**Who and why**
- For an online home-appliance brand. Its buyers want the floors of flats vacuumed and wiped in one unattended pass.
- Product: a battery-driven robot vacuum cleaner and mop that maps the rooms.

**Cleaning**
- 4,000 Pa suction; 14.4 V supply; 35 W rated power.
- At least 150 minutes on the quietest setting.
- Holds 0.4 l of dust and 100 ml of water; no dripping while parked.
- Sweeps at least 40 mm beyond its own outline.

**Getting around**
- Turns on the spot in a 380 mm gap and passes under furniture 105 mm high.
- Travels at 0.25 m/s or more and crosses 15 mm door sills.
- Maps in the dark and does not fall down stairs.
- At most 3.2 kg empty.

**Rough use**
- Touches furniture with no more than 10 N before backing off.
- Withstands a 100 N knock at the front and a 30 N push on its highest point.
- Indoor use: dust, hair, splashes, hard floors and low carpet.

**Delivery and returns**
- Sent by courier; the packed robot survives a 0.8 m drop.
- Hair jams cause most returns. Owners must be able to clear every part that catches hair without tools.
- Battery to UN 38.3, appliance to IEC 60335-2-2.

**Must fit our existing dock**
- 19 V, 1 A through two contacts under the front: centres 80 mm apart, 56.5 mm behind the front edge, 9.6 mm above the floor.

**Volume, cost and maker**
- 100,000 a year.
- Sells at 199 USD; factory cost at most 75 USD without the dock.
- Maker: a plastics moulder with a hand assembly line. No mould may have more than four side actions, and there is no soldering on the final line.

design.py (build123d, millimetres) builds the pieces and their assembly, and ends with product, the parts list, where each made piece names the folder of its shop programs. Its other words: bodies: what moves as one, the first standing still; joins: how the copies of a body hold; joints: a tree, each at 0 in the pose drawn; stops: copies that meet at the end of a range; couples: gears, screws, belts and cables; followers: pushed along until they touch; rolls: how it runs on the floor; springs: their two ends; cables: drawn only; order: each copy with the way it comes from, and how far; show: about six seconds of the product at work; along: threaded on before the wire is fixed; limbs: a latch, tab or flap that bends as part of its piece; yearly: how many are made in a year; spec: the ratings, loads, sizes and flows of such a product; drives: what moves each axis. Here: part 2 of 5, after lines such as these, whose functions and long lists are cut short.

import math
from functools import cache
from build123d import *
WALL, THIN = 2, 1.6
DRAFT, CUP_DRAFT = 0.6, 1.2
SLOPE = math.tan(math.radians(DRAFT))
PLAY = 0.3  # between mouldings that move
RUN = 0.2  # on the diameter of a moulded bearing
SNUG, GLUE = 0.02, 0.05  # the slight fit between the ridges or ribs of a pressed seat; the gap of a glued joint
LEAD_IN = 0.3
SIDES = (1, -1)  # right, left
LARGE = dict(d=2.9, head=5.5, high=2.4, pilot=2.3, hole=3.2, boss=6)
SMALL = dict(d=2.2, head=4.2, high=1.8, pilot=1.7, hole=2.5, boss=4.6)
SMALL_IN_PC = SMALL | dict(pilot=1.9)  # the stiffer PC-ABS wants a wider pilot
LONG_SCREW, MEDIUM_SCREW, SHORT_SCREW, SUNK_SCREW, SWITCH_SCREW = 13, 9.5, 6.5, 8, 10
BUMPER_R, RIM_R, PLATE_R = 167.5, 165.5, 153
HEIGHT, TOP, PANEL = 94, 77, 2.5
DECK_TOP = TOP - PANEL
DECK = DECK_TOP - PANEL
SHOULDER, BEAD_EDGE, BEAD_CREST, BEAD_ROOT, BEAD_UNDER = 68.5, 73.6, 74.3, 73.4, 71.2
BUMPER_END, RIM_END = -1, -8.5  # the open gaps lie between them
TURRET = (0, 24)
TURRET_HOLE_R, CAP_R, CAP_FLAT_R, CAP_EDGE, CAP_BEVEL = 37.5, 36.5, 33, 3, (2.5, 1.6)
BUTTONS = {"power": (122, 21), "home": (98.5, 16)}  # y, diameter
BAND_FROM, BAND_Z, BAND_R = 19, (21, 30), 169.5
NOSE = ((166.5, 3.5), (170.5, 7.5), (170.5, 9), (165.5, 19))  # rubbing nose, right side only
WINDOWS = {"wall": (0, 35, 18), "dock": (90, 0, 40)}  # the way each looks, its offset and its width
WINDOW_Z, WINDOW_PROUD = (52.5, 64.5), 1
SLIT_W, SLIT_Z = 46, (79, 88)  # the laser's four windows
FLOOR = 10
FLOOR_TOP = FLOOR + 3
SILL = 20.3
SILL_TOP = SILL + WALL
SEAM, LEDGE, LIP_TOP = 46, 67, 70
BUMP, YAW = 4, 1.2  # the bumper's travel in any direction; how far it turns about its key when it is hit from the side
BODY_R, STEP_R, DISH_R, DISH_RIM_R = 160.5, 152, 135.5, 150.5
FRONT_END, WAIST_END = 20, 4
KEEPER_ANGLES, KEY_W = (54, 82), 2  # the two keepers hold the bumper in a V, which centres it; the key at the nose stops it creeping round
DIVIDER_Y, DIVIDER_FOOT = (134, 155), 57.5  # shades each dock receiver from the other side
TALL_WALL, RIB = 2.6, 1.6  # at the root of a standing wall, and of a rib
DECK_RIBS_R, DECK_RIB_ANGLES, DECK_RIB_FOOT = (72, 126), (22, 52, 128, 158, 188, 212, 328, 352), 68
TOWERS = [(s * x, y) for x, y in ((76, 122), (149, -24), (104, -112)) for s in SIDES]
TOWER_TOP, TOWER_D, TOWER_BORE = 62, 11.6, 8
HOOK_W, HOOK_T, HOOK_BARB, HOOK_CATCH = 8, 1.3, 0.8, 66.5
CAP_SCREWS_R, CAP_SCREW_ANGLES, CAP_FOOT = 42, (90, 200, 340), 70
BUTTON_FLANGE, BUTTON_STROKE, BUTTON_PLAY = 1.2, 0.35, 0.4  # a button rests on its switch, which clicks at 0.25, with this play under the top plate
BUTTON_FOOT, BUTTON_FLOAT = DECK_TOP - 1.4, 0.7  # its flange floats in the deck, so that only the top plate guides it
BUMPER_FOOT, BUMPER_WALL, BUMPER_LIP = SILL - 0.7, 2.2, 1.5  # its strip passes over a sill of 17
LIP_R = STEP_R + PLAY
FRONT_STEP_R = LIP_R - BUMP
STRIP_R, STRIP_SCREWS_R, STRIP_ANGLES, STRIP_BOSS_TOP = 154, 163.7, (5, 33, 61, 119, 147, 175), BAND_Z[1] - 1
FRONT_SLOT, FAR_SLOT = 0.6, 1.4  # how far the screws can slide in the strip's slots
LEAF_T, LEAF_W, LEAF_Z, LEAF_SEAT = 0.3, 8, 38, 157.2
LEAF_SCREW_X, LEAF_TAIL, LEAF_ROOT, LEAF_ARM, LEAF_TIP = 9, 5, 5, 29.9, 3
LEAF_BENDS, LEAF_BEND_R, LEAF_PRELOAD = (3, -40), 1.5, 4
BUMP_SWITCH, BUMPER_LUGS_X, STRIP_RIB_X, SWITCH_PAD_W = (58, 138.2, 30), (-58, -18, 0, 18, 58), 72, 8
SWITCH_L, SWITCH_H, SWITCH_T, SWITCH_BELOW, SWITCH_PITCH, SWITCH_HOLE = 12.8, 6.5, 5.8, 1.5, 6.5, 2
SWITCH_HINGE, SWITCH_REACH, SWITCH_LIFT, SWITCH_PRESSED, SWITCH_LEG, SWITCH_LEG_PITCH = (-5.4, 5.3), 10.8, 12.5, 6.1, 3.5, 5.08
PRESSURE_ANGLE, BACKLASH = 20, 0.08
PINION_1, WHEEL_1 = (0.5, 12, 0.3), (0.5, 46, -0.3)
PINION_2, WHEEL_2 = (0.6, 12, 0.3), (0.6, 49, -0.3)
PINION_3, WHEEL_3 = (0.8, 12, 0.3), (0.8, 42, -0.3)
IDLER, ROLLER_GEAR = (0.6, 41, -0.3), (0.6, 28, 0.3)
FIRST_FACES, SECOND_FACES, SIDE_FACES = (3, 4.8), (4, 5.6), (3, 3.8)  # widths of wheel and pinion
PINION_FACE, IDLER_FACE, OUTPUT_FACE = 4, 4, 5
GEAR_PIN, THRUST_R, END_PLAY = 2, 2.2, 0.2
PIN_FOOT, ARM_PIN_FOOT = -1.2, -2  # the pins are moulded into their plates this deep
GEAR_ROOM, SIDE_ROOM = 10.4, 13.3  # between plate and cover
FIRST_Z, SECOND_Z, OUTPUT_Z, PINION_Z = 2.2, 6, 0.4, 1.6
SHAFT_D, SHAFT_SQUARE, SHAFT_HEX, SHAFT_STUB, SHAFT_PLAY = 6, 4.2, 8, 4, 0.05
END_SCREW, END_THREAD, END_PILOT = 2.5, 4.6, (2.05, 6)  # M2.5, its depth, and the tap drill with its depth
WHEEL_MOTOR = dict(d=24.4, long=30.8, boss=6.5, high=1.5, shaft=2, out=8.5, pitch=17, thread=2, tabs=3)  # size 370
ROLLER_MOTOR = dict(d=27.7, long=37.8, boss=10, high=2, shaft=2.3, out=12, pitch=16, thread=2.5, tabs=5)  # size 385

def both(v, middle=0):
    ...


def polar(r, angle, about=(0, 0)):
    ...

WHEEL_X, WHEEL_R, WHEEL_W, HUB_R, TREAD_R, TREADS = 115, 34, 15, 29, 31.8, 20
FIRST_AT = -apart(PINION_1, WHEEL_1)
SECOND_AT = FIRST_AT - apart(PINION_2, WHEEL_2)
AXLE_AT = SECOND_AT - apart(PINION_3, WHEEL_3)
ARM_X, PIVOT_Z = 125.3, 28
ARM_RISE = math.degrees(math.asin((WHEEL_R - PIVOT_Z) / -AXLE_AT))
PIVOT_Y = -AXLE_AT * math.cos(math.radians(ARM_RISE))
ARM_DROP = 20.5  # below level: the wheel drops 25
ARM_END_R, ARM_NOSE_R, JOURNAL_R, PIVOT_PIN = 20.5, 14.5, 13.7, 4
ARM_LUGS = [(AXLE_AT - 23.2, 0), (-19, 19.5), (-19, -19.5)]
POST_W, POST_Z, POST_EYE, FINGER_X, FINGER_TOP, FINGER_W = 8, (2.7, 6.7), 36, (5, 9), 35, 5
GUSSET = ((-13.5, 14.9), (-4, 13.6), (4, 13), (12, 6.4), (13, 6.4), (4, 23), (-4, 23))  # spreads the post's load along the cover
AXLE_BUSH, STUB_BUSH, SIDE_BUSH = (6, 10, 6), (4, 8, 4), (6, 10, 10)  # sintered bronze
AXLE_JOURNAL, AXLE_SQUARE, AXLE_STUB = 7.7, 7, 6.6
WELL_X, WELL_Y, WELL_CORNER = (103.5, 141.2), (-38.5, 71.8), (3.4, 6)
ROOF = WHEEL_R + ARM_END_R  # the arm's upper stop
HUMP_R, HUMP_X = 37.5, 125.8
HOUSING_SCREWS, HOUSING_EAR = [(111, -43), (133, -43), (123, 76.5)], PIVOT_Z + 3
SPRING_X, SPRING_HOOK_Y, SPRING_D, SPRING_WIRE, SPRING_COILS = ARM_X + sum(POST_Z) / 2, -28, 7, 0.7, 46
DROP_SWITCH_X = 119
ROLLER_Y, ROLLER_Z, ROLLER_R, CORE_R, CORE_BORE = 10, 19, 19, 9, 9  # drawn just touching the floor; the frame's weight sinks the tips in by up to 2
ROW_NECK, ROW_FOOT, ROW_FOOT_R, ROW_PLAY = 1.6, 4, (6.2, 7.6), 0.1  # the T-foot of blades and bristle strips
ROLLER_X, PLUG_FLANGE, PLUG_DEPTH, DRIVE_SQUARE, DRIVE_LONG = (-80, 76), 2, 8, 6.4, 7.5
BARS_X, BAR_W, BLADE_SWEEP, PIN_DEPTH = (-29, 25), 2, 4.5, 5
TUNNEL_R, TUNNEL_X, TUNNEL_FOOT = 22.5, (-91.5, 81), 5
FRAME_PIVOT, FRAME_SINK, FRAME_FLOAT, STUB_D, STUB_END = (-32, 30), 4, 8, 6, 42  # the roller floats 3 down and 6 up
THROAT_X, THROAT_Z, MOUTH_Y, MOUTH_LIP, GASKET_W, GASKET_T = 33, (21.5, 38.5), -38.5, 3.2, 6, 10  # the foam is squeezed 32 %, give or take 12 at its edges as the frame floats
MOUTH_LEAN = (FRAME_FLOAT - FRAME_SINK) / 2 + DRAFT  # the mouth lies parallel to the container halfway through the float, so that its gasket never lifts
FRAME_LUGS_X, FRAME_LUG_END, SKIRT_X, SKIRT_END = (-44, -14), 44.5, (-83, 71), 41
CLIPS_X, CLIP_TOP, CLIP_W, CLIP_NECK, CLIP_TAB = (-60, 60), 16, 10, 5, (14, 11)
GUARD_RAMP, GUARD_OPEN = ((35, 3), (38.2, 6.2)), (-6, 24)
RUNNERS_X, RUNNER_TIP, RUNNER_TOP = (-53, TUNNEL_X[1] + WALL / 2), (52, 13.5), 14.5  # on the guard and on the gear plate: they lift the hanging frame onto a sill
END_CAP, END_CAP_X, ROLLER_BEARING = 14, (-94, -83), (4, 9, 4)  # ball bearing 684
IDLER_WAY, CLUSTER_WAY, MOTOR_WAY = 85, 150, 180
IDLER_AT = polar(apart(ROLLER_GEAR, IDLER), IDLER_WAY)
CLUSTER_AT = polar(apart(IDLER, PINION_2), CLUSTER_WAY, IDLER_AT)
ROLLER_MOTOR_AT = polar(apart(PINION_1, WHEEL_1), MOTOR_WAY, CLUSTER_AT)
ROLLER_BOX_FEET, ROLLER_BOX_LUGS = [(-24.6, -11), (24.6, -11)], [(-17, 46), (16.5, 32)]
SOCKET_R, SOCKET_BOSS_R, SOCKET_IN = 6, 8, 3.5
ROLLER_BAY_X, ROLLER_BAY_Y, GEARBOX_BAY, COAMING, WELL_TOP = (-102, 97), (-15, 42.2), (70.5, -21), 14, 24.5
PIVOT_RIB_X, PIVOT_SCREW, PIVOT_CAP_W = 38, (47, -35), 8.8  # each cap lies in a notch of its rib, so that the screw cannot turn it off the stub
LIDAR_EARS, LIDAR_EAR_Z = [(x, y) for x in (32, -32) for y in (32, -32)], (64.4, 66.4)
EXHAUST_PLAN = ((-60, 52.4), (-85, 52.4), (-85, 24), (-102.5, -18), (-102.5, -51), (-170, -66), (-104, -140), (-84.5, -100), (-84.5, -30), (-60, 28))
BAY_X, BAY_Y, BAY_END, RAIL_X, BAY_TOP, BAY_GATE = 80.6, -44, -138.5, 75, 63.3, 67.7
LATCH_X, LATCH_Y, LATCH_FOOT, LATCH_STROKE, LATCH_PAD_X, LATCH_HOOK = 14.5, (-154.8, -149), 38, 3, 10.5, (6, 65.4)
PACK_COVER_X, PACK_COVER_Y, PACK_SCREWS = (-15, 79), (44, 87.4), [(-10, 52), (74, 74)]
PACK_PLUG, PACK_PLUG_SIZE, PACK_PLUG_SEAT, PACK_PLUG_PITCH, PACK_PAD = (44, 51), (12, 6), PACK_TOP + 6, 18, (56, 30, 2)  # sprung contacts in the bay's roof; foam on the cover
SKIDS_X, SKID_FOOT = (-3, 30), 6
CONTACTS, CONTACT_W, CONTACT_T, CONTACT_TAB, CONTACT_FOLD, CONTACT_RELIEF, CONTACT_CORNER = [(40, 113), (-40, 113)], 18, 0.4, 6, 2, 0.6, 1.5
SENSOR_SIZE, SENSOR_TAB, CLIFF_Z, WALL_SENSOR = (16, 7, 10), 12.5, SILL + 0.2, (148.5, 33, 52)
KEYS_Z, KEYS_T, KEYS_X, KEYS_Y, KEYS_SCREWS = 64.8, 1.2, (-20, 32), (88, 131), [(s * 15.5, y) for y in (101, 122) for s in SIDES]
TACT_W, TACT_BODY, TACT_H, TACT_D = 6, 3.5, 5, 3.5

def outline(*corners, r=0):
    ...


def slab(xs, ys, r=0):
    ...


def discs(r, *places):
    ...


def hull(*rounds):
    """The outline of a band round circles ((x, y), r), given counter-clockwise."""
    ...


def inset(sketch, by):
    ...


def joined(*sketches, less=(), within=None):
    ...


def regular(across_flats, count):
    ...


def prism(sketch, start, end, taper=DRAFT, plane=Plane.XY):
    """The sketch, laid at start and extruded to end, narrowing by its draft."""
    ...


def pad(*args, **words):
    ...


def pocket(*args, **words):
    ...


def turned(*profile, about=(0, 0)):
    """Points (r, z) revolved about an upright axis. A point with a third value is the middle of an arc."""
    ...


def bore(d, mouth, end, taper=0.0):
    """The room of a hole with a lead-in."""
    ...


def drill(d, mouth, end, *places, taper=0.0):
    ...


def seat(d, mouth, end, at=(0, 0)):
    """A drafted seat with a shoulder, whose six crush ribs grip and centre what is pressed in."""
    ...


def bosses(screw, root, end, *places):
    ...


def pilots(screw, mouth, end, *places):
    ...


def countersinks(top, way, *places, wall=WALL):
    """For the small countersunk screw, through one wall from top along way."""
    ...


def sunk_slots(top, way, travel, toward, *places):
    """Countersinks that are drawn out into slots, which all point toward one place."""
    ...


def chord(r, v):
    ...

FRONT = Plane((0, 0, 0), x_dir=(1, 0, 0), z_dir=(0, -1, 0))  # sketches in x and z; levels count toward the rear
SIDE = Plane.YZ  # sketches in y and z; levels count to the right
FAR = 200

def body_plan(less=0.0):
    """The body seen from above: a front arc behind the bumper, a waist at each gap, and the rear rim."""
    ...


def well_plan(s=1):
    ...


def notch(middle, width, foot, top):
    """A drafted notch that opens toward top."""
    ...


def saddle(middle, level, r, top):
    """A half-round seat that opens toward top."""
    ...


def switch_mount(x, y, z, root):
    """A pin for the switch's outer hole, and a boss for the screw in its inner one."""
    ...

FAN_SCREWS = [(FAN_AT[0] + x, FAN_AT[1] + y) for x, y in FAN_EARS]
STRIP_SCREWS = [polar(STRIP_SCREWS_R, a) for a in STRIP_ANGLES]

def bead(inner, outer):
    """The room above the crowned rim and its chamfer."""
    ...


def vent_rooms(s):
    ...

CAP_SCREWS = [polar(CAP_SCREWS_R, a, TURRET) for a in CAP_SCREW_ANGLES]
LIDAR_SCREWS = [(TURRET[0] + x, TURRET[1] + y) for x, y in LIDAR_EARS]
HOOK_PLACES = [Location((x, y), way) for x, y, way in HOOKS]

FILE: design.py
@cache
def make_upper_shell():
    ahead = lambda y: prism(slab(both(FAR), (y, FAR)), 0, HEIGHT, taper=0)[0]
    front_ring = lambda r, z: turned((r, z), (FAR, z), (FAR, HEIGHT), (r - (HEIGHT - z) * SLOPE, HEIGHT))
    keeper_r, (a, b) = LIP_R + BUMPER_LIP + 0.04, KEEPER_ANGLES
    with BuildPart() as room:
        pad(body_plan(TALL_WALL), SILL_TOP - 1, DECK)
        add(front_ring(FRONT_STEP_R - WALL, LEDGE - WALL) & ahead(RIM_END - WALL - 0.4), mode=Mode.SUBTRACT)
        add(turned((STEP_R - WALL, BEAD_UNDER), (RIM_R - 4.7, BEAD_UNDER), (RIM_R - 1.7, SHOULDER - 2), (FAR, SHOULDER - 2), (FAR, HEIGHT), (STEP_R - WALL, HEIGHT)), mode=Mode.SUBTRACT)
    with BuildPart() as shell:
        pad(body_plan(), SILL_TOP, DECK_TOP)
        add(bead(STEP_R, RIM_R) - ahead(RIM_END - 0.2), mode=Mode.SUBTRACT)
        add(front_ring(FRONT_STEP_R, LEDGE) & ahead(RIM_END - 0.2), mode=Mode.SUBTRACT)
        add(room.part, mode=Mode.SUBTRACT)
        sectors = joined(*[outline(*[polar(r, v) for r, v in ((STEP_R - 9, u), (FAR, u), (FAR, w), (STEP_R - 9, w))]) for u, w in ((a, b), (180 - b, 180 - a))])
        pad(joined(discs(keeper_r + WALL), less=[discs(keeper_r)], within=sectors), LEDGE, LIP_TOP, taper=0)  # the bumper's lip hooks behind the keepers
        pad(slab(both(KEY_W / 2), (FRONT_STEP_R - 1, keeper_r + WALL)), LEDGE, LIP_TOP, taper=0)
        # the chassis's front wall, the container, the sensors and the exhaust
        pocket(slab(both(FAR), (FRONT_END + WALL - 0.2, FAR)), SILL_TOP - 1, SEAM)
        pocket(notch(0, 2 * BAY_X, BAY_GATE, FLOOR), -BAY_END - 1, FAR, taper=0, plane=FRONT)
        pocket(notch(0, WINDOWS["dock"][2], WINDOW_Z[1], SEAM - 1), -STEP_R, -FAR, taper=0, plane=FRONT)
        pocket(notch(WALL_SENSOR[1] + 1, WINDOWS["wall"][2] + 2, WINDOW_Z[1], SEAM - 1), WELL_X[1], FAR, taper=0, plane=SIDE)
        for s in SIDES:
            add(vent_rooms(s), mode=Mode.SUBTRACT)
        # under the deck
        bosses(LARGE, DECK + 0.5, TOWER_TOP, *TOWERS)
        pilots(LARGE, TOWER_TOP, DECK - 0.5, *TOWERS)
        bosses(SMALL, DECK + 0.5, LIDAR_EAR_Z[1], *LIDAR_SCREWS)
        pilots(SMALL, LIDAR_EAR_Z[1], DECK + 0.5, *LIDAR_SCREWS)
        bosses(SMALL, DECK + 0.5, KEYS_Z + KEYS_T, *KEYS_SCREWS)
        pilots(SMALL, KEYS_Z + KEYS_T, DECK + 0.5, *KEYS_SCREWS)
        spokes = [Rot(0, 0, a) * slab(DECK_RIBS_R, both(RIB / 2)) for a in DECK_RIB_ANGLES]
        rings = [discs(r + RIB / 2) - discs(r - RIB / 2) for r in DECK_RIBS_R]
        pad(joined(*spokes, *rings, less=[slab(both(BAY_X + 5), (-FAR, BAY_Y + 5)), slab((40, 100), (-40, 58)), slab((-108, -40), (-56, 58)), inset(outline(*EXHAUST_PLAN), -2), slab(both(40), (0, FAR)), *[slab((s * 100, s * FAR), (-46, 74)) for s in SIDES]]), DECK + 0.5, DECK_RIB_FOOT)
        pad(slab(both(LATCH_X), (LATCH_Y[0] - 1.8, LATCH_Y[0] + 0.27)), DECK, BAY_TOP)  # the latch's catch, and the ribs that brace it on the rim
        pad(joined(*[slab(both(0.7, x), (2.7 - RIM_R, LATCH_Y[0] - 1.3)) for x in (-9, 0, 9)]), BEAD_UNDER + 0.2, BAY_TOP)
        pad(joined(*[slab(both(0.7, x), (BAY_END + 4, BAY_Y - 4)) for x in (-64, -22, 22, 64)], slab(both(72), both(0.7, (BAY_END + BAY_Y) / 2))), DECK + 0.5, BAY_TOP + 0.3)  # guides over the container
        with Locations(*HOOK_PLACES):
            pad(slab((0.1, 1.7), both(HOOK_W / 2 + 1.5)), DECK + 0.5, HOOK_CATCH)
            pocket(slab((-HOOK_T - HOOK_BARB - 0.6, 0.1), both(HOOK_W / 2 + 0.5)), DECK, DECK_TOP, taper=0)
        drill(2 * TURRET_HOLE_R, DECK, DECK_TOP, TURRET)
        countersinks(DECK_TOP, -1, *CAP_SCREWS, wall=PANEL)
        pad(joined(slab(both(RIB / 2), DIVIDER_Y), within=discs(FRONT_STEP_R - 1)), DECK + 0.5, DIVIDER_FOOT)
        pad(slab(both(RIB / 2 - (DECK + 1 - LEDGE) * SLOPE), (FRONT_STEP_R - 4, DIVIDER_Y[1])), LEDGE - 0.5, DIVIDER_FOOT)
        wells, stop = [((0, y), d / 2 + BUTTON_FLANGE + BUTTON_FLOAT) for y, d in BUTTONS.values()], BUTTON_FOOT - BUTTON_STROKE
        pad(joined(*[discs(r + THIN, at) for at, r in wells]), DECK + 0.5, stop - WALL, taper=0)
        for at, r in wells:  # a button lands on this ledge, so that a foot cannot crush its switch
            pocket(discs(r, at), DECK_TOP, stop, taper=0)
            pocket(discs(r - 3.5, at), stop, stop - WALL, taper=0)
    return shell.part


def hook_profile():
    tip = HOOK_CATCH - 2
    return outline((-HOOK_T, tip), (-0.4, tip), (HOOK_BARB, HOOK_CATCH - 0.5), (HOOK_BARB, HOOK_CATCH), (0, HOOK_CATCH), (0, DECK_TOP + 0.5), (-HOOK_T - 0.2, DECK_TOP + 0.5))


@cache
def make_top_plate():
    with BuildPart() as hook:
        pad(hook_profile(), -HOOK_W, HOOK_W, taper=0, plane=FRONT)
        add(prism(slab(both(4), both(HOOK_W / 2)), TOP, SHOULDER - 6), mode=Mode.INTERSECT)
    with BuildPart() as plate:
        pad(discs(PLATE_R), DECK_TOP, TOP, taper=0)
        chamfer(plate.edges().sort_by(Axis.Z)[-1], 0.5)
        drill(2 * TURRET_HOLE_R, TOP, DECK_TOP, TURRET)
        for y, d in BUTTONS.values():
            drill(d + PLAY, TOP, DECK_TOP, (0, y))
        with Locations(*HOOK_PLACES):
            add(hook.part)
    return plate.part


def slit_room():
    return prism(slab(both(SLIT_W / 2), SLIT_Z, 2.5), CAP_SCREWS_R, SLIT_W / 2 + 1, taper=1, plane=SIDE)[0]


@cache
def make_turret_cap():
    foot, knee = TURRET_HOLE_R - PLAY, HEIGHT - CAP_EDGE
    ears = [polar(CAP_SCREWS_R, a) for a in CAP_SCREW_ANGLES]
    with BuildPart() as cap:
        add(turned((0, HEIGHT), (CAP_FLAT_R, HEIGHT), (CAP_FLAT_R + CAP_BEVEL[0], HEIGHT - CAP_BEVEL[1]), (CAP_R, knee), (foot, DECK), (foot + 2.2, DECK), (foot + 2.2, CAP_FOOT), (foot - WALL, CAP_FOOT), (CAP_R - WALL, knee), (CAP_FLAT_R, HEIGHT - WALL), (0, HEIGHT - WALL)))
        pad(discs(4.5, *ears), CAP_FOOT, DECK, taper=0)
        bosses(SMALL, CAP_FOOT + 0.5, DECK_TOP - SUNK_SCREW - 0.5, *ears)
        pilots(SMALL_IN_PC, DECK, DECK_TOP - SUNK_SCREW - 0.5, *ears)
        with PolarLocations(0, 4):
            add(slit_room(), mode=Mode.SUBTRACT)
    return cap.part


def button(d):
    r, under, stem = d / 2, BUTTON_FOOT, KEYS_Z + KEYS_T + TACT_H
    with BuildPart() as key:
        add(turned((0, TOP), (r - 0.4, TOP), (r, TOP - 0.4), (r, DECK_TOP - BUTTON_PLAY), (r + BUTTON_FLANGE, DECK_TOP - BUTTON_PLAY), (r + BUTTON_FLANGE, under), (r - 1.4, under), (r - 1.4, TOP - THIN), (1.3, TOP - THIN), (1.2, stem), (0, stem)))
    return key.part


def make_power_button():
    return button(BUTTONS["power"][1])


def make_home_button():
    return button(BUTTONS["home"][1])


def bumper_radius(z):
    return BUMPER_R - (z - BUMPER_FOOT) * SLOPE


def window_plan(offset, wide, less=0.0):
    return slab(both(wide / 2 - less, offset), (WINDOW_Z[0] + less, WINDOW_Z[1] - less), 3 - less)


def window_room(offset, wide, less=0.0):
    return prism(window_plan(offset, wide, less), BUMPER_R + 2, BUMPER_R - 11, taper=1, plane=SIDE)[0]


def wall_ring(inner, outer):
    """A ring that follows the bumper's draft, measured from its outer face."""
    return turned(*[(bumper_radius(z) + v, z) for v, z in ((inner, FLOOR), (outer, FLOOR), (outer, SHOULDER), (inner, SHOULDER))])


SWITCH_TIP_X = SWITCH_HINGE[0] + SWITCH_REACH * math.cos(math.radians(SWITCH_LIFT))
SWITCH_PADS_X, SWITCH_PAD_TOP = both(BUMP_SWITCH[0] + SWITCH_TIP_X), BUMP_SWITCH[2] + SWITCH_T + 1
# the mould's fingers, which form the tops of bosses and pads: their sides, their front ends and their undersides
FINGERS = [(both(2.8, x), y + 6, STRIP_BOSS_TOP) for x, y in STRIP_SCREWS] + [(both(SWITCH_PAD_W / 2 + 0.5, x), BUMPER_R, SWITCH_PAD_TOP) for x in SWITCH_PADS_X]


@cache
def make_bumper():
    inner, lip_foot = BUMPER_R - BUMPER_WALL, LEDGE + 0.1
    with BuildPart() as bumper:
        add(turned((BUMPER_R, BUMPER_FOOT), (bumper_radius(TOP), TOP), (LIP_R - 0.1, TOP), (LIP_R, lip_foot), (LIP_R + BUMPER_LIP, lip_foot), (LIP_R + BUMPER_LIP + 0.05, BEAD_UNDER),
                   (inner - 2.5, BEAD_UNDER), (bumper_radius(SHOULDER) - BUMPER_WALL, SHOULDER - 0.6), (inner, BUMPER_FOOT)))
        bosses(SMALL, STRIP_BOSS_TOP, BUMPER_FOOT, *STRIP_SCREWS)
        pilots(SMALL_IN_PC, BUMPER_FOOT, STRIP_BOSS_TOP - 1.5, *STRIP_SCREWS)
        face = BUMP_SWITCH[1] + SWITCH_PRESSED + BUMP - (SWITCH_T / 2 + 1) * SLOPE
        for x in SWITCH_PADS_X:  # pads that press the switches
            pad(joined(slab(both(0.7, x), (face + 1, chord(inner + 0.5, x))), slab(both(SWITCH_PAD_W / 2, x), (face, face + 1.4))), SWITCH_PAD_TOP, BUMP_SWITCH[2] + PLAY)
        gaps = [slab(xs, (-FAR, FAR)) for xs, _, _ in FINGERS]
        pocket(joined(*gaps, within=discs(LIP_R + BUMPER_LIP + 1)), LEDGE, BEAD_UNDER, taper=0)
        pad(slab(both(KEY_W / 2 + WALL), (LIP_R + 0.5, LIP_R + 6)), BEAD_UNDER + 0.5, lip_foot)  # a fork on the shell's key
        pocket(slab(both(KEY_W / 2 + RUN), (LIP_R - 1, LIP_R + 7)), LEDGE, BEAD_UNDER)
        pad(outline(*NOSE), BUMPER_FOOT, BAND_Z[1] - 3)
        add(bead(LIP_R - 0.5, BUMPER_R), mode=Mode.SUBTRACT)
        pocket(slab(both(FAR), (-FAR, BUMPER_END + 0.2)), HEIGHT, FLOOR)
        for way, *size in WINDOWS.values():
            add(Rot(0, 0, way) * window_room(*size), mode=Mode.SUBTRACT)
    return bumper.part


def make_bumper_strip():
    front, far = STRIP_SCREWS[2:4], STRIP_SCREWS[:2] + STRIP_SCREWS[4:]
    with BuildPart() as strip:
        add(turned((STRIP_R, BUMPER_FOOT), (STRIP_R, BUMPER_FOOT - WALL), (BUMPER_R - 1.3, BUMPER_FOOT - WALL), (BUMPER_R, BUMPER_FOOT - 0.8), (BUMPER_R, BUMPER_FOOT)))
        pocket(slab(both(FAR), (-FAR, BUMPER_END - 0.6)), FLOOR, SILL, taper=0)
        pocket(slab(both(WELL_X[1] + 0.5), (0, WELL_Y[1] + 2), 3), FLOOR, SILL, taper=0)  # clears the wheels' arms
        for travel, screws in ((FRONT_SLOT, front), (FAR_SLOT, far)):  # strip and bumper may shrink unequally; the slots' flanks keep the strip centred
            sunk_slots(BUMPER_FOOT - WALL, 1, travel, (0, front[0][1]), *screws)
        inner = BUMPER_R - BUMPER_WALL - 0.1  # a rib behind the bumper's foot passes a knock on to the lugs
        pad(joined(discs(inner), less=[discs(inner - THIN)], within=slab(both(STRIP_RIB_X), (0, FAR))), BUMPER_FOOT, BUMPER_FOOT + WALL, taper=CUP_DRAFT)
    return strip.part


def make_buffer_band():
    low, high = BAND_Z
    with BuildPart() as band:
        add(turned((bumper_radius(low), low), (BAND_R, low), (BAND_R, high - 1), (BAND_R - 1, high), (bumper_radius(high), high)))
        add(prism(outline((0, 0), polar(FAR, BAND_FROM), (FAR, FAR), (-FAR, FAR), polar(FAR, 180 - BAND_FROM)), FLOOR, SEAM, taper=0), mode=Mode.INTERSECT)
    return band.part


def sensor_window(offset, wide):
    with BuildPart() as window:
        add(window_room(offset, wide, 0.06))
        add(wall_ring(-BUMPER_WALL + 0.6, WINDOW_PROUD), mode=Mode.INTERSECT)
    return window.part


def make_wall_window():
    return sensor_window(*WINDOWS["wall"][1:])


def make_dock_window():
    return sensor_window(*WINDOWS["dock"][1:])


def strip_path(t, r, *legs):
    """The section of a bent strip whose underside starts along +x: legs are a length, then an angle, and so on."""
    at, way, sides = (0, t / 2), 0, []
    for k, leg in enumerate(legs):
        if k % 2 == 0:
            end = polar(leg, way, at)
            sides += [[polar(s * t / 2, way + 90, p) for p in (at, end)] for s in SIDES]
        else:
            turn = math.copysign(90, leg)
            centre = polar(r + t / 2, way + turn, at)
            sides += [[polar(v, way - turn + leg * f, centre) for f in (0, 0.5, 1)] for v in (r, r + t)]
            way += leg
            end = polar(r + t / 2, way - turn, centre)
        at = end
    with BuildSketch() as section:
        with BuildLine():
            for points in [*sides, [(0, 0), (0, t)], [polar(s * t / 2, way + 90, at) for s in SIDES]]:
                (Line if len(points) == 2 else ThreePointArc)(*points)
        make_face()
    return section.sketch


def make_bumper_leaf():
    with BuildPart() as leaf:
        pad(Pos(-LEAF_TAIL, 0) * strip_path(LEAF_T, LEAF_BEND_R, LEAF_TAIL + LEAF_ROOT, LEAF_BENDS[0], LEAF_ARM, LEAF_BENDS[1], LEAF_TIP), *both(LEAF_W / 2), taper=0, plane=FRONT)
        pocket(discs(SMALL["hole"] / 2), -1, 1, taper=0)
    return leaf.part


def make_battery_cover():
    with BuildPart() as cover:
        pad(inset(slab(PACK_COVER_X, PACK_COVER_Y, 4), RUN), FLOOR, FLOOR + WALL, taper=0)
        skid = outline((PACK_COVER_Y[0] + 0.5, FLOOR), (PACK_COVER_Y[0] + 3, SKID_FOOT), (PACK_COVER_Y[0] + 5, SKID_FOOT), (PACK_COVER_Y[1] - 16, FLOOR))
        for x in SKIDS_X:  # they lift the robot onto the ramp of the roller guard
            pad(skid, *both(0.8, x), taper=0, plane=SIDE)
        countersinks(FLOOR, 1, *PACK_SCREWS)
    return cover.part


def make_battery_pad():
    with BuildPart() as foam:
        pad(slab(both(PACK_PAD[0] / 2), both(PACK_PAD[1] / 2), 3), 0, PACK_PAD[2], taper=0)
    return foam.part


CONTACT_FLAT = CONTACT_W / 2 - 2 * CONTACT_T
CONTACT_THROUGH = FLOOR_TOP - FLOOR - 2 * CONTACT_T
CONTACT_RISE = CONTACT_THROUGH + math.pi / 2 * 1.5 * CONTACT_T + CONTACT_FOLD


def contact(folded):
    """A charging plate, its face on z = 0. Two tabs go through the floor and are folded over it."""
    rise = [CONTACT_THROUGH, 90, CONTACT_FOLD] if folded else [CONTACT_RISE]
    with BuildPart() as plate:
        pad(slab(both(CONTACT_W / 2), both(CONTACT_FLAT - CONTACT_RELIEF), CONTACT_CORNER), 0, CONTACT_T, taper=0)
        with PolarLocations(0, 2):
            pad(strip_path(CONTACT_T, CONTACT_T, CONTACT_FLAT, 90, *rise), *both(CONTACT_TAB / 2), taper=0, plane=SIDE)
    return plate.part


def make_charging_plate():
    return contact(True)

# ---- Gears and gearboxes
def teeth(module, count, shift):
    """An involute spur gear's outline, with one tooth on +x."""
    press = math.radians(PRESSURE_ANGLE)
    pitch = module * count / 2
    base, root, tip = pitch * math.cos(press), pitch - module * (1.25 - shift), pitch + module * (0.95 + shift)

    def half(r):
        roll = math.acos(min(base / r, 1))
        return math.degrees((math.pi / 2 + 2 * shift * math.tan(press) - BACKLASH) / count + math.tan(press) - press - math.tan(roll) + roll)

    radii = (root, (max(base, root) + tip) / 2, tip) if base - root < 0.4 * module else (base, (base + tip) / 2, tip)
    edges = []
    for k in range(count):
        at, step = 360 * k / count, 360 / count
        for s in SIDES:
            edges.append(Edge.make_three_point_arc(*[polar(r, at + s * half(r)) for r in radii]))
            if radii[0] > root:
                edges.append(Edge.make_line(polar(root, at + s * half(base)), polar(base, at + s * half(base))))
        edges += [Edge.make_line(polar(tip, at - half(tip)), polar(tip, at + half(tip))), Edge.make_line(polar(root, at + half(root)), polar(root, at + step - half(root)))]
    with BuildSketch() as plan:
        make_face(edges)
    return plan.sketch


def web_recess(gear, hub_r, depth):
    """Thins a wheel between hub and rim, from its underside."""
    pocket(joined(discs(gear[0] * (gear[1] / 2 - 1.55) - 1.8), less=[discs(hub_r)]), 0, depth, taper=0)


def cluster(wheel, pinion, faces):
    with BuildPart() as gear:
        pad(teeth(*wheel), 0, faces[0], taper=0)
        pad(teeth(*pinion), faces[0], sum(faces), taper=0)
        web_recess(wheel, THRUST_R + 0.6, faces[0] - WALL)
        drill(GEAR_PIN + 0.15, 0, sum(faces))
    return gear.part


def make_first_cluster():
    return cluster(WHEEL_1, PINION_2, FIRST_FACES)


def make_second_cluster():
    return cluster(WHEEL_2, PINION_3, SECOND_FACES)


def make_side_cluster():
    return cluster(WHEEL_1, PINION_1, SIDE_FACES)


def pinion(shaft):
    with BuildPart() as gear:
        pad(teeth(*PINION_1), 0, PINION_FACE, taper=0)
        drill(shaft - SNUG, 0, PINION_FACE)
    return gear.part


def make_motor_pinion():
    return pinion(WHEEL_MOTOR["shaft"])


def make_roller_pinion():
    return pinion(ROLLER_MOTOR["shaft"])


def keyed_gear(gear, face):
    """Moulded onto the hexagon of its shaft."""
    with BuildPart() as wheel:
        pad(teeth(*gear), 0, face, taper=0)
        web_recess(gear, SHAFT_HEX / 2 + 2.4, face - 2.4)
        pocket(regular(SHAFT_HEX, 6), 0, face, taper=0)
    return wheel.part


def make_wheel_gear():
    return keyed_gear(WHEEL_3, OUTPUT_FACE)


def make_brush_gear():
    return keyed_gear(IDLER, IDLER_FACE)


def make_idler_gear():
    with BuildPart() as gear:
        pad(teeth(*IDLER), 0, IDLER_FACE, taper=0)
        web_recess(IDLER, THRUST_R + 0.6, IDLER_FACE - WALL)
        drill(GEAR_PIN + 0.15, 0, IDLER_FACE)
    return gear.part


def make_roller_gear():
    """Built in the gearbox's frame: its hub runs in the plate and takes the roller's square."""
    end = SECOND_Z + IDLER_FACE + END_PLAY
    with BuildPart() as gear:
        pad(teeth(*ROLLER_GEAR), SECOND_Z, end, taper=0)
        pad(discs(SOCKET_R), SECOND_Z, -SOCKET_IN)
        pad(discs(THRUST_R - 0.2), end, GEAR_ROOM + WALL - END_PLAY, taper=0)
        pocket(regular(DRIVE_SQUARE + RUN, 4), -SOCKET_IN, end - WALL)
    return gear.part


def motor_screws(motor, at, way):
    return [polar(motor["pitch"] / 2, way + a, at) for a in (90, -90)]


def gear_plate(plan, motor, motor_at, motor_way, pins):
    """The flat half of a gearbox, z = 0 inside: it centres the motor and has a thrust boss for each pin; pins are (place, height of the boss)."""
    pad(plan, 0, -WALL, taper=CUP_DRAFT)
    for at, high in pins:
        pad(discs(THRUST_R + 0.1, at), 0, high, taper=CUP_DRAFT)
    drill(motor["boss"] + 0.1, -WALL, 0, motor_at)
    pocket(discs(motor["thread"] / 2 + 0.15, *motor_screws(motor, motor_at, motor_way)), -WALL, 0, taper=0)


def gear_pins(pin, places, foot):
    """The steel pins round which a plate is moulded."""
    return Compound([Pos(*at, foot) * pin for at in places])


def gear_cover(rounds, lugs, room, pins, screw=SMALL):
    """The deep half: a cup with ears on its rim; pins are (place, level of the thrust face)."""
    pad(hull(*rounds), 0, room + WALL, taper=CUP_DRAFT)
    pad(ears(rounds, lugs, screw), 0, WALL, taper=0)
    pocket(hull(*[(at, r - WALL + 0.2) for at, r in rounds]), 0, room, taper=CUP_DRAFT)
    pocket(discs(screw["hole"] / 2, *lugs), 0, WALL, taper=0)
    for at, level in pins:
        pad(discs(THRUST_R + 0.1, at), room + 0.5, level, taper=CUP_DRAFT)
        drill(GEAR_PIN + 0.12, level, room + WALL, at)


def ears(rounds, lugs, screw=SMALL):
    """An ear for each screw, pointing away from the gearbox's middle."""
    ear, middle = screw["boss"] / 2 + 1.5, Vector(*[sum(v) / len(rounds) for v in zip(*[at for at, r in rounds])])
    return joined(*[hull((at, ear), (tuple(Vector(at) + (middle - Vector(at)).normalized() * 9)[:2], ear + 1.5)) for at in lugs])


def eared(rounds, lugs, screw=SMALL):
    return joined(hull(*rounds), ears(rounds, lugs, screw))


def drive_shaft(square, journal, collar, stub, neck=None):
    """A square that takes an M2.5 screw or has a neck for a snap-on hub, a journal, a hexagon for the gear from z = 0, and a stub."""
    with BuildPart() as shaft:
        pad(regular(SHAFT_HEX, 6), 0, collar, taper=0)
        pad(discs((SHAFT_D - SHAFT_PLAY) / 2), 0, -journal, taper=0)
        pad(regular(SHAFT_SQUARE, 4), -journal, -journal - square, taper=0)
        if stub:
            pad(discs((SHAFT_STUB - SHAFT_PLAY) / 2), collar, collar + stub, taper=0)
            chamfer(shaft.edges().sort_by(Axis.Z)[-1], LEAD_IN)
        if neck:
            d, foot, top = neck
            chamfer(shaft.faces().sort_by(Axis.Z)[0].edges(), LEAD_IN)
            pocket(joined(discs(SHAFT_D), less=[discs(d / 2)]), foot - journal - square, top - journal - square, taper=0)
        else:
            for d, deep in ((END_SCREW, END_THREAD), END_PILOT):
                pocket(discs(d / 2), -journal - square, deep - journal - square, taper=0)
    return shaft.part


# ---- Drive wheels
ARM_ROUNDS = [((AXLE_AT, 0), ARM_END_R), ((0, 0), ARM_NOSE_R)]
ARM_PINS = [(FIRST_AT, 0), (SECOND_AT, 0)]
SECOND_FOOT = SECOND_Z + SECOND_FACES[0] - sum(SECOND_FACES)
SLEEVE_END, COLLAR = WELL_X[0] - ARM_X - 0.5, WELL_X[0] + WALL + PLAY - ARM_X
BUSH_SHOULDER = -AXLE_BUSH[2] - 1
HUB_FACE, STUB_BUSH_Z, PIVOT_PIN_Z = OUTPUT_Z - AXLE_JOURNAL, OUTPUT_Z + OUTPUT_FACE + END_PLAY, WHEEL_MOTOR["out"] - WALL + 1.5


def arm_plate():
    with BuildPart() as plate:
        gear_plate(joined(eared(ARM_ROUNDS, ARM_LUGS), slab(FINGER_X, (8, FINGER_TOP), 1)), WHEEL_MOTOR, (0, 0), 0, zip(ARM_PINS, (FIRST_Z - END_PLAY, SECOND_FOOT - END_PLAY)))
        pad(slab((FINGER_X[0], FINGER_X[0] + THIN), (ARM_NOSE_R + 2, FINGER_TOP - 1)), -WALL, -FINGER_W, taper=0)  # the finger overlaps the switch's lever by 3.8
        can = WHEEL_MOTOR["d"] / 2 + 0.1
        add(turned((can, -WALL), (ARM_NOSE_R - 0.1, -WALL), (ARM_NOSE_R - 0.35, COLLAR), (JOURNAL_R + 0.02, COLLAR), (JOURNAL_R - 0.04, SLEEVE_END), (can + 0.3, SLEEVE_END)))  # the sleeve is the inner pivot
        pad(discs(AXLE_BUSH[1] / 2 + WALL, (AXLE_AT, 0)), -WALL, BUSH_SHOULDER)
        seat(AXLE_BUSH[1], 0, -AXLE_BUSH[2], (AXLE_AT, 0))
        pocket(discs(SHAFT_D / 2 + 0.6, (AXLE_AT, 0)), -AXLE_BUSH[2], BUSH_SHOULDER, taper=0)
        bosses(SMALL, -WALL, -5.5, *ARM_LUGS)
        pilots(SMALL, 0, -5.5, *ARM_LUGS)
        pad(joined(discs(THRUST_R, *ARM_PINS), less=[discs(can + 0.5)]), -WALL, ARM_PIN_FOOT - 1, taper=CUP_DRAFT)
        add(gear_pins(make_gear_pin(), ARM_PINS, ARM_PIN_FOOT).solids(), mode=Mode.SUBTRACT)
    return plate.part


def arm_cover():
    outside, gear_top = GEAR_ROOM + WALL, STUB_BUSH_Z
    post = joined(slab(both(POST_W / 2), (ARM_NOSE_R - 1.2, POST_EYE + 4), 1), less=[discs(1.2, (-1, POST_EYE))])
    with BuildPart() as cover:
        gear_cover(ARM_ROUNDS, ARM_LUGS, GEAR_ROOM, [(at, GEAR_ROOM - END_PLAY) for at in ARM_PINS])
        chamfer(cover.faces().sort_by(Axis.Z)[-1].outer_wire().edges(), 1.4)
        pad(post, *POST_Z)
        pad(joined(outline(*GUSSET), less=[hull(*[(at, r - 1) for at, r in ARM_ROUNDS])]), POST_Z[0], POST_Z[0] + TALL_WALL)
        pad(discs(STUB_BUSH[1] / 2 + 1.8, (AXLE_AT, 0)), GEAR_ROOM + 0.5, gear_top)
        seat(STUB_BUSH[1], gear_top, gear_top + STUB_BUSH[2], (AXLE_AT, 0))  # the wheel gear shuts the bush in
        pocket(discs(SHAFT_STUB / 2 + 0.4, (AXLE_AT, 0)), gear_top, outside, taper=0)
        pad(discs(PIVOT_PIN / 2 + 1.8), GEAR_ROOM + 0.5, WHEEL_MOTOR["out"] - WALL + 0.5)
        pad(discs(PIVOT_PIN / 2 + 1.8), GEAR_ROOM + 0.5, WELL_X[1] - WALL - PLAY - ARM_X, taper=CUP_DRAFT)
        add(Pos(0, 0, PIVOT_PIN_Z) * make_pivot_pin(), mode=Mode.SUBTRACT)
    return cover.part


def other_hand(part, about):
    with BuildPart() as twin:
        add(part)
        mirror(about=about, mode=Mode.REPLACE)
    return twin.part


make_right_arm_plate, make_right_arm_cover = cache(arm_plate), cache(arm_cover)


def make_left_arm_plate():
    return other_hand(make_right_arm_plate(), Plane.XY)


def make_left_arm_cover():
    return other_hand(make_right_arm_cover(), Plane.XY)


def make_wheel_axle():
    return drive_shaft(AXLE_SQUARE, AXLE_JOURNAL, OUTPUT_FACE, AXLE_STUB)


HUB_BOSS_END = ARM_X + HUB_FACE - WHEEL_X
HUB_SEAT = HUB_BOSS_END - AXLE_SQUARE - 0.1


def make_wheel_hub():
    """A dish that is open toward the arm, about the tyre's middle."""
    half, web = WHEEL_W / 2, HUB_SEAT - 1.3
    with BuildPart() as hub:
        add(turned((0, web), (3.4, web), (3.6, -half), (HUB_R + 1, -half), (HUB_R + 1, 1 - half), (HUB_R + 0.08, 1 - half), (HUB_R - 0.08, half), (HUB_R - 1.6, half), (HUB_R - 1.8, WALL - half),
                   (5.4, WALL - half), (5.1, HUB_BOSS_END), (0, HUB_BOSS_END)))
        with PolarLocations(0, 6):
            pad(slab((4.5, HUB_R - 1), both(0.65)), 1 - half, 0)
            pad(slab((HUB_R - 1, HUB_R + 0.8), both(1)), 1 - half, half - 1.5)  # keys for the tyre
        pocket(regular(SHAFT_SQUARE + 0.16, 4), HUB_BOSS_END, HUB_SEAT + 0.1)
        pocket(discs(END_SCREW / 2 + 0.15), web, HUB_SEAT + 0.1, taper=0)
    return hub.part


def make_tyre():
    half, pitch = WHEEL_W / 2, 360 / TREADS
    block = joined(outline(*[polar(r, a * pitch * 0.34) for r, a in ((HUB_R + 1.5, -1), (WHEEL_R + 2, -1), (WHEEL_R + 2, 1), (HUB_R + 1.5, 1))]), within=discs(WHEEL_R))
    with BuildPart() as tyre:
        add(turned((HUB_R - 0.5, -half), (TREAD_R, -half), (TREAD_R + 0.1, 0), (TREAD_R, half), (HUB_R - 0.5, half)))
        for s in SIDES:  # two staggered rows of blocks
            with PolarLocations(0, TREADS, pitch / 4 * (1 + s)):
                pad(block, 0, s * (half - 0.5))
        add(make_wheel_hub(), mode=Mode.SUBTRACT)
    return tyre.part


def swung(u, z, angle):
    """The y at which a face of the arm, u ahead of its pivot, crosses the height z when the arm has turned by angle."""
    return PIVOT_Y + u / math.cos(math.radians(angle)) - (z - PIVOT_Z) * math.tan(math.radians(angle))


ROOF_TOP = ROOF + WALL
DROP_SWITCH = (DROP_SWITCH_X, swung(FINGER_X[0], ROOF_TOP + 4.5, ARM_DROP) - SWITCH_PRESSED, ROOF_TOP)
SPRING_Z = PIVOT_Z + POST_EYE


def hump(less):
    with BuildPart() as dome:
        pad(joined(discs(HUMP_R - less, (0, WHEEL_R)), within=slab(both(FAR), (ROOF - less / 2 + 0.5, FAR))), WELL_X[0], HUMP_X, taper=0, plane=SIDE)
        add(prism(slab((WELL_X[0] + less + 0.05, HUMP_X - less), both(FAR)), PIVOT_Z, TOP), mode=Mode.INTERSECT)
    return dome.part


def wheel_housing():
    post_x, stop = [ARM_X + z for z in POST_Z], swung(-POST_W / 2, ROOF_TOP, ARM_DROP)
    front = swung(FINGER_X[1], ROOF_TOP, -ARM_RISE) + 0.6
    with BuildPart() as housing:
        pad(well_plan(), PIVOT_Z, ROOF_TOP)
        add(hump(0))
        pad(discs(5.2, *HOUSING_SCREWS), PIVOT_Z, HOUSING_EAR, taper=0)
        pocket(inset(well_plan(), WALL), PIVOT_Z, ROOF)
        add(hump(WALL), mode=Mode.SUBTRACT)
        pocket(discs(LARGE["hole"] / 2, *HOUSING_SCREWS), PIVOT_Z, HOUSING_EAR, taper=0)
        pocket(saddle(PIVOT_Y, PIVOT_Z, JOURNAL_R + RUN / 2, FLOOR), WELL_X[0] - 1, WELL_X[0] + 4, taper=0, plane=SIDE)
        pocket(saddle(PIVOT_Y, PIVOT_Z, (PIVOT_PIN + RUN) / 2, FLOOR), WELL_X[1] - 4, WELL_X[1] + 1, taper=0, plane=SIDE)
        # the slot of the spring post ends at the arm's lower stop
        finger, wall = ARM_X - FINGER_W - 0.6, post_x[1] + 0.5
        pocket(outline((post_x[0] - 0.5, stop), (wall, stop), (wall, front), (finger, front), (finger, DROP_SWITCH[1] + 5.6), (post_x[0] - 0.5, DROP_SWITCH[1] + 5.6)), ROOF, ROOF_TOP, taper=0)
        switch_mount(*DROP_SWITCH, ROOF_TOP - 6)
        # the spring's loop drops into the notch of this blade
        pad(slab(both(1.3, SPRING_X), (SPRING_HOOK_Y - 8, SPRING_HOOK_Y)), ROOF + 1, SPRING_Z + 3)
        pocket(notch(SPRING_HOOK_Y - 3.6, 1.4, SPRING_Z - SPRING_WIRE, TOP), *both(WALL, SPRING_X), taper=0, plane=SIDE)
    return housing.part


make_right_wheel_housing = cache(wheel_housing)


def make_left_wheel_housing():
    return other_hand(make_right_wheel_housing(), Plane.YZ)


def coil(outer, wire, length):
    # the envelope of a coil spring, without its turns and loops
    with BuildPart() as spring:
        pad(joined(discs(outer / 2), less=[discs(outer / 2 - wire)]), 0, length, taper=0)
    return spring.part


SPRING_END_Y = swung(-POST_W / 2, SPRING_Z - SPRING_D / 2 + 1.5, -ARM_RISE)
SPRING_FITTED = SPRING_END_Y - SPRING_HOOK_Y


def make_suspension_spring():
    return coil(SPRING_D, SPRING_WIRE, SPRING_FITTED)


# ---- Roller unit
def tunnel(r, xs):
    with BuildSketch() as arch:
        with BuildLine():
            (a, b), flare = both(r, ROLLER_Y), (ROLLER_Z - TUNNEL_FOOT) * SLOPE
            ThreePointArc((a, ROLLER_Z + 0.3), (ROLLER_Y, ROLLER_Z + r), (b, ROLLER_Z + 0.3))
            Polyline((b, ROLLER_Z + 0.3), (b + flare, TUNNEL_FOOT), (a - flare, TUNNEL_FOOT), (a, ROLLER_Z + 0.3))
        make_face()
    with BuildPart() as body:
        pad(arch.sketch, *both(FAR), taper=0, plane=SIDE)
        add(prism(slab(xs, both(FAR)), TUNNEL_FOOT, SEAM), mode=Mode.INTERSECT)
    return body.part


def throat_room():
    return prism(slab(both(THROAT_X - THIN), (THROAT_Z[0] + THIN, THROAT_Z[1] - THIN), 3), 1 - MOUTH_Y, -ROLLER_Y + 4, plane=FRONT)[0]


MOUTH = Plane((0, MOUTH_Y, FRAME_PIVOT[1]), x_dir=(1, 0, 0), z_dir=(0, *polar(1, 180 - MOUTH_LEAN)))
FRAME_FEET = [(ROLLER_Y + y, ROLLER_Z + z) for y, z in ROLLER_BOX_FEET]
CATCH_OUT = TUNNEL_R + 1.1
SKIRT_EDGES = (SKIRT_X[0], *[v for x in CLIPS_X for v in both(CLIP_W / 2 + 1.2, x)], SKIRT_X[1])
SKIRT_SPANS = list(zip(SKIRT_EDGES[::2], SKIRT_EDGES[1::2]))
SKIRT_Z = FRAME_PIVOT[1] + (COAMING - FRAME_PIVOT[1] + (FRAME_LUG_END - FRAME_PIVOT[0]) * math.sin(math.radians(FRAME_SINK))) / math.cos(math.radians(FRAME_SINK))


@cache
def make_brush_frame():
    end, level = TUNNEL_X[1], FRAME_PIVOT[1]
    with BuildPart() as frame:
        add(tunnel(TUNNEL_R, (TUNNEL_X[0], end + 2)))
        for z in THROAT_Z:  # throat and mouth, drafted both ways from the pivot's level
            pad(slab(both(THROAT_X), (MOUTH_Y + WALL, ROLLER_Y - 5)), level, z)
            pad(slab(both(THROAT_X + MOUTH_LIP), (MOUTH_Y - WALL, MOUTH_Y + 3)), level, z + math.copysign(MOUTH_LIP, z - level))
        pocket(slab(both(FAR), both(TUNNEL_R)), 0, GASKET_T, taper=0, plane=MOUTH)
        pad(slab(both(THROAT_X - 0.2), (ROLLER_Y - TUNNEL_R - 0.45, ROLLER_Y - TUNNEL_R + 1)), THROAT_Z[0] + 0.5, TUNNEL_FOOT)  # under the throat the wall draws downward
        for s in SIDES:
            for z in both(5, level):  # a web that takes the side thrust
                pad(slab((s * (THROAT_X - 1), s * (PIVOT_RIB_X - PLAY)), both(0.65, FRAME_PIVOT[0])), level, z)
            pad(discs(STUB_D / 2, FRAME_PIVOT), s * (THROAT_X - 1), s * STUB_END, taper=0, plane=SIDE)
        pad(slab((END_CAP_X[0], TUNNEL_X[0] + 1), both(END_CAP / 2 + WALL + 0.3, ROLLER_Y)), TUNNEL_FOOT, ROLLER_Z + END_CAP / 2 + WALL)
        pad(joined(*[slab(both(CLIP_W / 2, x), both(CATCH_OUT, ROLLER_Y)) for x in CLIPS_X]), TUNNEL_FOOT, CLIP_TOP)  # catches for the guard
        front = ROLLER_Y + TUNNEL_R
        lugs = [slab(both(4, x), (front, FRAME_LUG_END)) for x in FRAME_LUGS_X]
        pad(joined(*[slab(xs, (front - 1, SKIRT_END)) for xs in SKIRT_SPANS], *lugs, less=[discs(6, FAN_SCREWS[2])]), SKIRT_Z, SKIRT_Z + WALL, taper=0)  # a skirt shuts the well's front; its lugs are the lower stop
        pad(joined(*[slab(xs, (front - 1, front + 0.45)) for xs in SKIRT_SPANS]), SKIRT_Z, TUNNEL_FOOT)
        for y, z in FRAME_FEET:
            pad(saddle(y, z, SMALL["boss"] / 2 + 0.3, TUNNEL_FOOT), end - 9, end + 1, taper=0, plane=SIDE)
        pocket(slab((end, FAR), both(FAR)), 0, TOP, taper=0)
        add(tunnel(TUNNEL_R - WALL, (TUNNEL_X[0] + WALL, end - WALL)), mode=Mode.SUBTRACT)
        add(throat_room(), mode=Mode.SUBTRACT)
        pocket(slab((END_CAP_X[0] - 1, TUNNEL_X[0] + 5), both(END_CAP / 2 + 0.35, ROLLER_Y)), TUNNEL_FOOT, ROLLER_Z + END_CAP / 2 + 0.1)
        pocket(discs(SOCKET_BOSS_R + 0.05, (ROLLER_Y, ROLLER_Z)), end, end - 3, taper=0, plane=SIDE)
        with Locations(*[Location((end, y, z), (0, 90, 0)) for y, z in FRAME_FEET]):
            add(bore(SMALL["pilot"], 0, -7.5), mode=Mode.SUBTRACT)
    return frame.part


ROLLER_PINS = [CLUSTER_AT, IDLER_AT]
ROLLER_ROUNDS = [((0, 0), 12.2), (IDLER_AT, 15.3), (CLUSTER_AT, 14.6), (ROLLER_MOTOR_AT, 14.5)]


def roller_box_foot():
    return slab(both(ROLLER_BOX_FEET[1][0] + 3), (TUNNEL_FOOT - ROLLER_Z + 0.2, -3), 2.5)


def runner_profile():
    """In y and z: it rises from the guard's toe, and its back stands just ahead of the frame's wall."""
    toe, back = GUARD_RAMP[0], ROLLER_Y + TUNNEL_R + 0.7
    return outline((back, toe[1]), toe, RUNNER_TIP, (RUNNER_TIP[0], RUNNER_TOP), (back, RUNNER_TOP))


def make_roller_gear_plate():
    runner = joined(Pos(-ROLLER_Y, -ROLLER_Z) * runner_profile(), within=slab(both(FAR), (TUNNEL_FOOT - ROLLER_Z + 0.2, 0)))
    with BuildPart() as plate:
        gear_plate(joined(eared(ROLLER_ROUNDS, ROLLER_BOX_LUGS), roller_box_foot(), runner), ROLLER_MOTOR, ROLLER_MOTOR_AT, MOTOR_WAY, zip(ROLLER_PINS, (FIRST_Z - END_PLAY, SECOND_Z - END_PLAY)))
        pad(discs(SOCKET_BOSS_R), -WALL, -SOCKET_IN, taper=0)
        pad(discs(SOCKET_BOSS_R), 0, SECOND_Z - END_PLAY)
        drill(2 * SOCKET_R + RUN, SECOND_Z - END_PLAY, -SOCKET_IN, taper=SLOPE)
        bosses(SMALL, -WALL, -5.5, *ROLLER_BOX_LUGS)
        pilots(SMALL, 0, -5.5, *ROLLER_BOX_LUGS)
        pocket(discs(SMALL["hole"] / 2, *ROLLER_BOX_FEET), -WALL, 0, taper=0)
        add(gear_pins(make_gear_pin(), ROLLER_PINS, PIN_FOOT).solids(), mode=Mode.SUBTRACT)
    return plate.part


def make_roller_gear_cover():
    with BuildPart() as cover:
        gear_cover(ROLLER_ROUNDS, ROLLER_BOX_LUGS, GEAR_ROOM, [(at, GEAR_ROOM - END_PLAY) for at in ROLLER_PINS])
        pad(joined(roller_box_foot(), less=[hull(*[(at, r - 1) for at, r in ROLLER_ROUNDS]), discs(SMALL["hole"] / 2, *ROLLER_BOX_FEET)]), 0, WALL, taper=0)
        drill(2 * THRUST_R - 0.2, GEAR_ROOM, GEAR_ROOM + WALL)
    return cover.part


def make_pivot_cap():
    reach = PIVOT_SCREW[0] - PIVOT_RIB_X
    with BuildPart() as cap:
        pad(slab((-reach, 3.5), both(PIVOT_CAP_W / 2), 1), 0, WALL, taper=0)
        pocket(discs(LARGE["hole"] / 2), 0, WALL, taper=0)
    return cap.part


ROLLER_LONG = ROLLER_X[1] - ROLLER_X[0]


def row_foot(play=0.0):
    """The T-foot of a row that stands along +z, in y and z."""
    low, high = ROW_FOOT_R
    return joined(slab(both(ROW_FOOT / 2 + play), (low - play, high + play), 0.3), slab(both(ROW_NECK / 2 + play), (high, CORE_R + 0.5)))


def core_section():
    return joined(discs(CORE_R), less=[regular(CORE_BORE, 4), *[Rot(0, 0, 90 * k) * row_foot(ROW_PLAY) for k in range(4)]])


def make_roller_core():
    """Four T-slots take the rows, and the square bore keys the plugs."""
    with BuildPart() as core:
        pad(core_section(), *ROLLER_X, taper=0, plane=SIDE)
    return core.part


def roller_plug():
    """The flange lies on the core's end, z = 0: it shuts the rows in, and shields the bearing from hair."""
    pad(discs(CORE_R + 3), 0, PLUG_FLANGE, taper=0)
    pad(Rot(0, 0, 45) * regular(CORE_BORE - GLUE, 4), 0, -PLUG_DEPTH)
    chamfer(faces().sort_by(Axis.Z)[0].edges(), LEAD_IN)


def make_drive_plug():
    with BuildPart() as plug:
        roller_plug()
        pad(regular(DRIVE_SQUARE, 4), PLUG_FLANGE, PLUG_FLANGE + DRIVE_LONG)
        pocket(discs(CORE_BORE / 2 - THIN), -PLUG_DEPTH, 0)
        pocket(discs(1.6), 0, PLUG_FLANGE + DRIVE_LONG - THIN)
    return plug.part


def make_idle_plug():
    with BuildPart() as plug:
        roller_plug()
        pocket(discs(CORE_BORE / 2 - THIN), -PLUG_DEPTH, -PIN_DEPTH - THIN)
        add(Pos(0, 0, -PIN_DEPTH) * make_roller_pin(), mode=Mode.SUBTRACT)
    return plug.part


def make_end_cap():
    """Holds the idle bearing; z = 0 is the face toward the roller."""
    long = END_CAP_X[1] - END_CAP_X[0]
    with BuildPart() as cap:
        pad(slab(both(END_CAP / 2), both(END_CAP / 2), 3.5), long, 0)
        pocket(slab(both(END_CAP / 2 - THIN), both(END_CAP / 2 - THIN), 2), long, ROLLER_BEARING[2] + THIN)
        seat(ROLLER_BEARING[1], 0, ROLLER_BEARING[2])
        pocket(discs(ROLLER_BEARING[1] / 2 - 0.8), ROLLER_BEARING[2], long, taper=0)
    return cap.part


def swept_row(sides, sweep, ends=ROLLER_X, top=ROLLER_R + 0.5):
    """What lies between two sides of a row that is straight at the core and V-shaped at its tip."""
    root, middle = CORE_R + 0.3, sum(ROLLER_X) / 2
    with BuildPart() as row:
        for x in (ends[0], middle, ends[1]):
            lean = sweep * (4 * abs(x - middle) / ROLLER_LONG - 1) * (top - root) / (ROLLER_R - root)
            with BuildSketch(SIDE.offset(x)):
                Polygon((sides[0], root), (sides[1], root), (sides[1] + lean, top), (sides[0] + lean, top), align=None)
        loft(ruled=True)
    return row.part


def roller_row(thick, sweep, slits):
    """A row that slides into a slot of the core; slits let the guard's bars pass."""
    with BuildPart() as row:
        add(swept_row(both(thick / 2), sweep))
        pad(joined(row_foot(), less=[slab(both(FAR), (CORE_R + 0.3, FAR))]), *ROLLER_X, taper=0, plane=SIDE)
        add(prism(discs(ROLLER_R), ROLLER_X[0] + ROW_PLAY, ROLLER_X[1] - ROW_PLAY, taper=0, plane=SIDE), mode=Mode.INTERSECT)
        pocket(joined(*[slab(both(w / 2, x), both(CORE_R)) for x, w in slits]), CORE_R + 2.5, ROLLER_R + 1, taper=0)
    return row.part


BAR_SLITS = [(x, BAR_W + 2) for x in BARS_X]


def make_roller_blade():
    return roller_row(ROW_NECK, BLADE_SWEEP, BAR_SLITS)


def make_bristle_row():
    tufts = [(ROLLER_X[0] + 6 * k, 1.2) for k in range(1, int(ROLLER_LONG / 6))]
    return roller_row(3, 0, BAR_SLITS + tufts)


GUARD_FOOT = TUNNEL_FOOT - WALL
CLIP_PLACES = [Location((x, ROLLER_Y + s * CATCH_OUT), 90 * s) for x in CLIPS_X for s in SIDES]
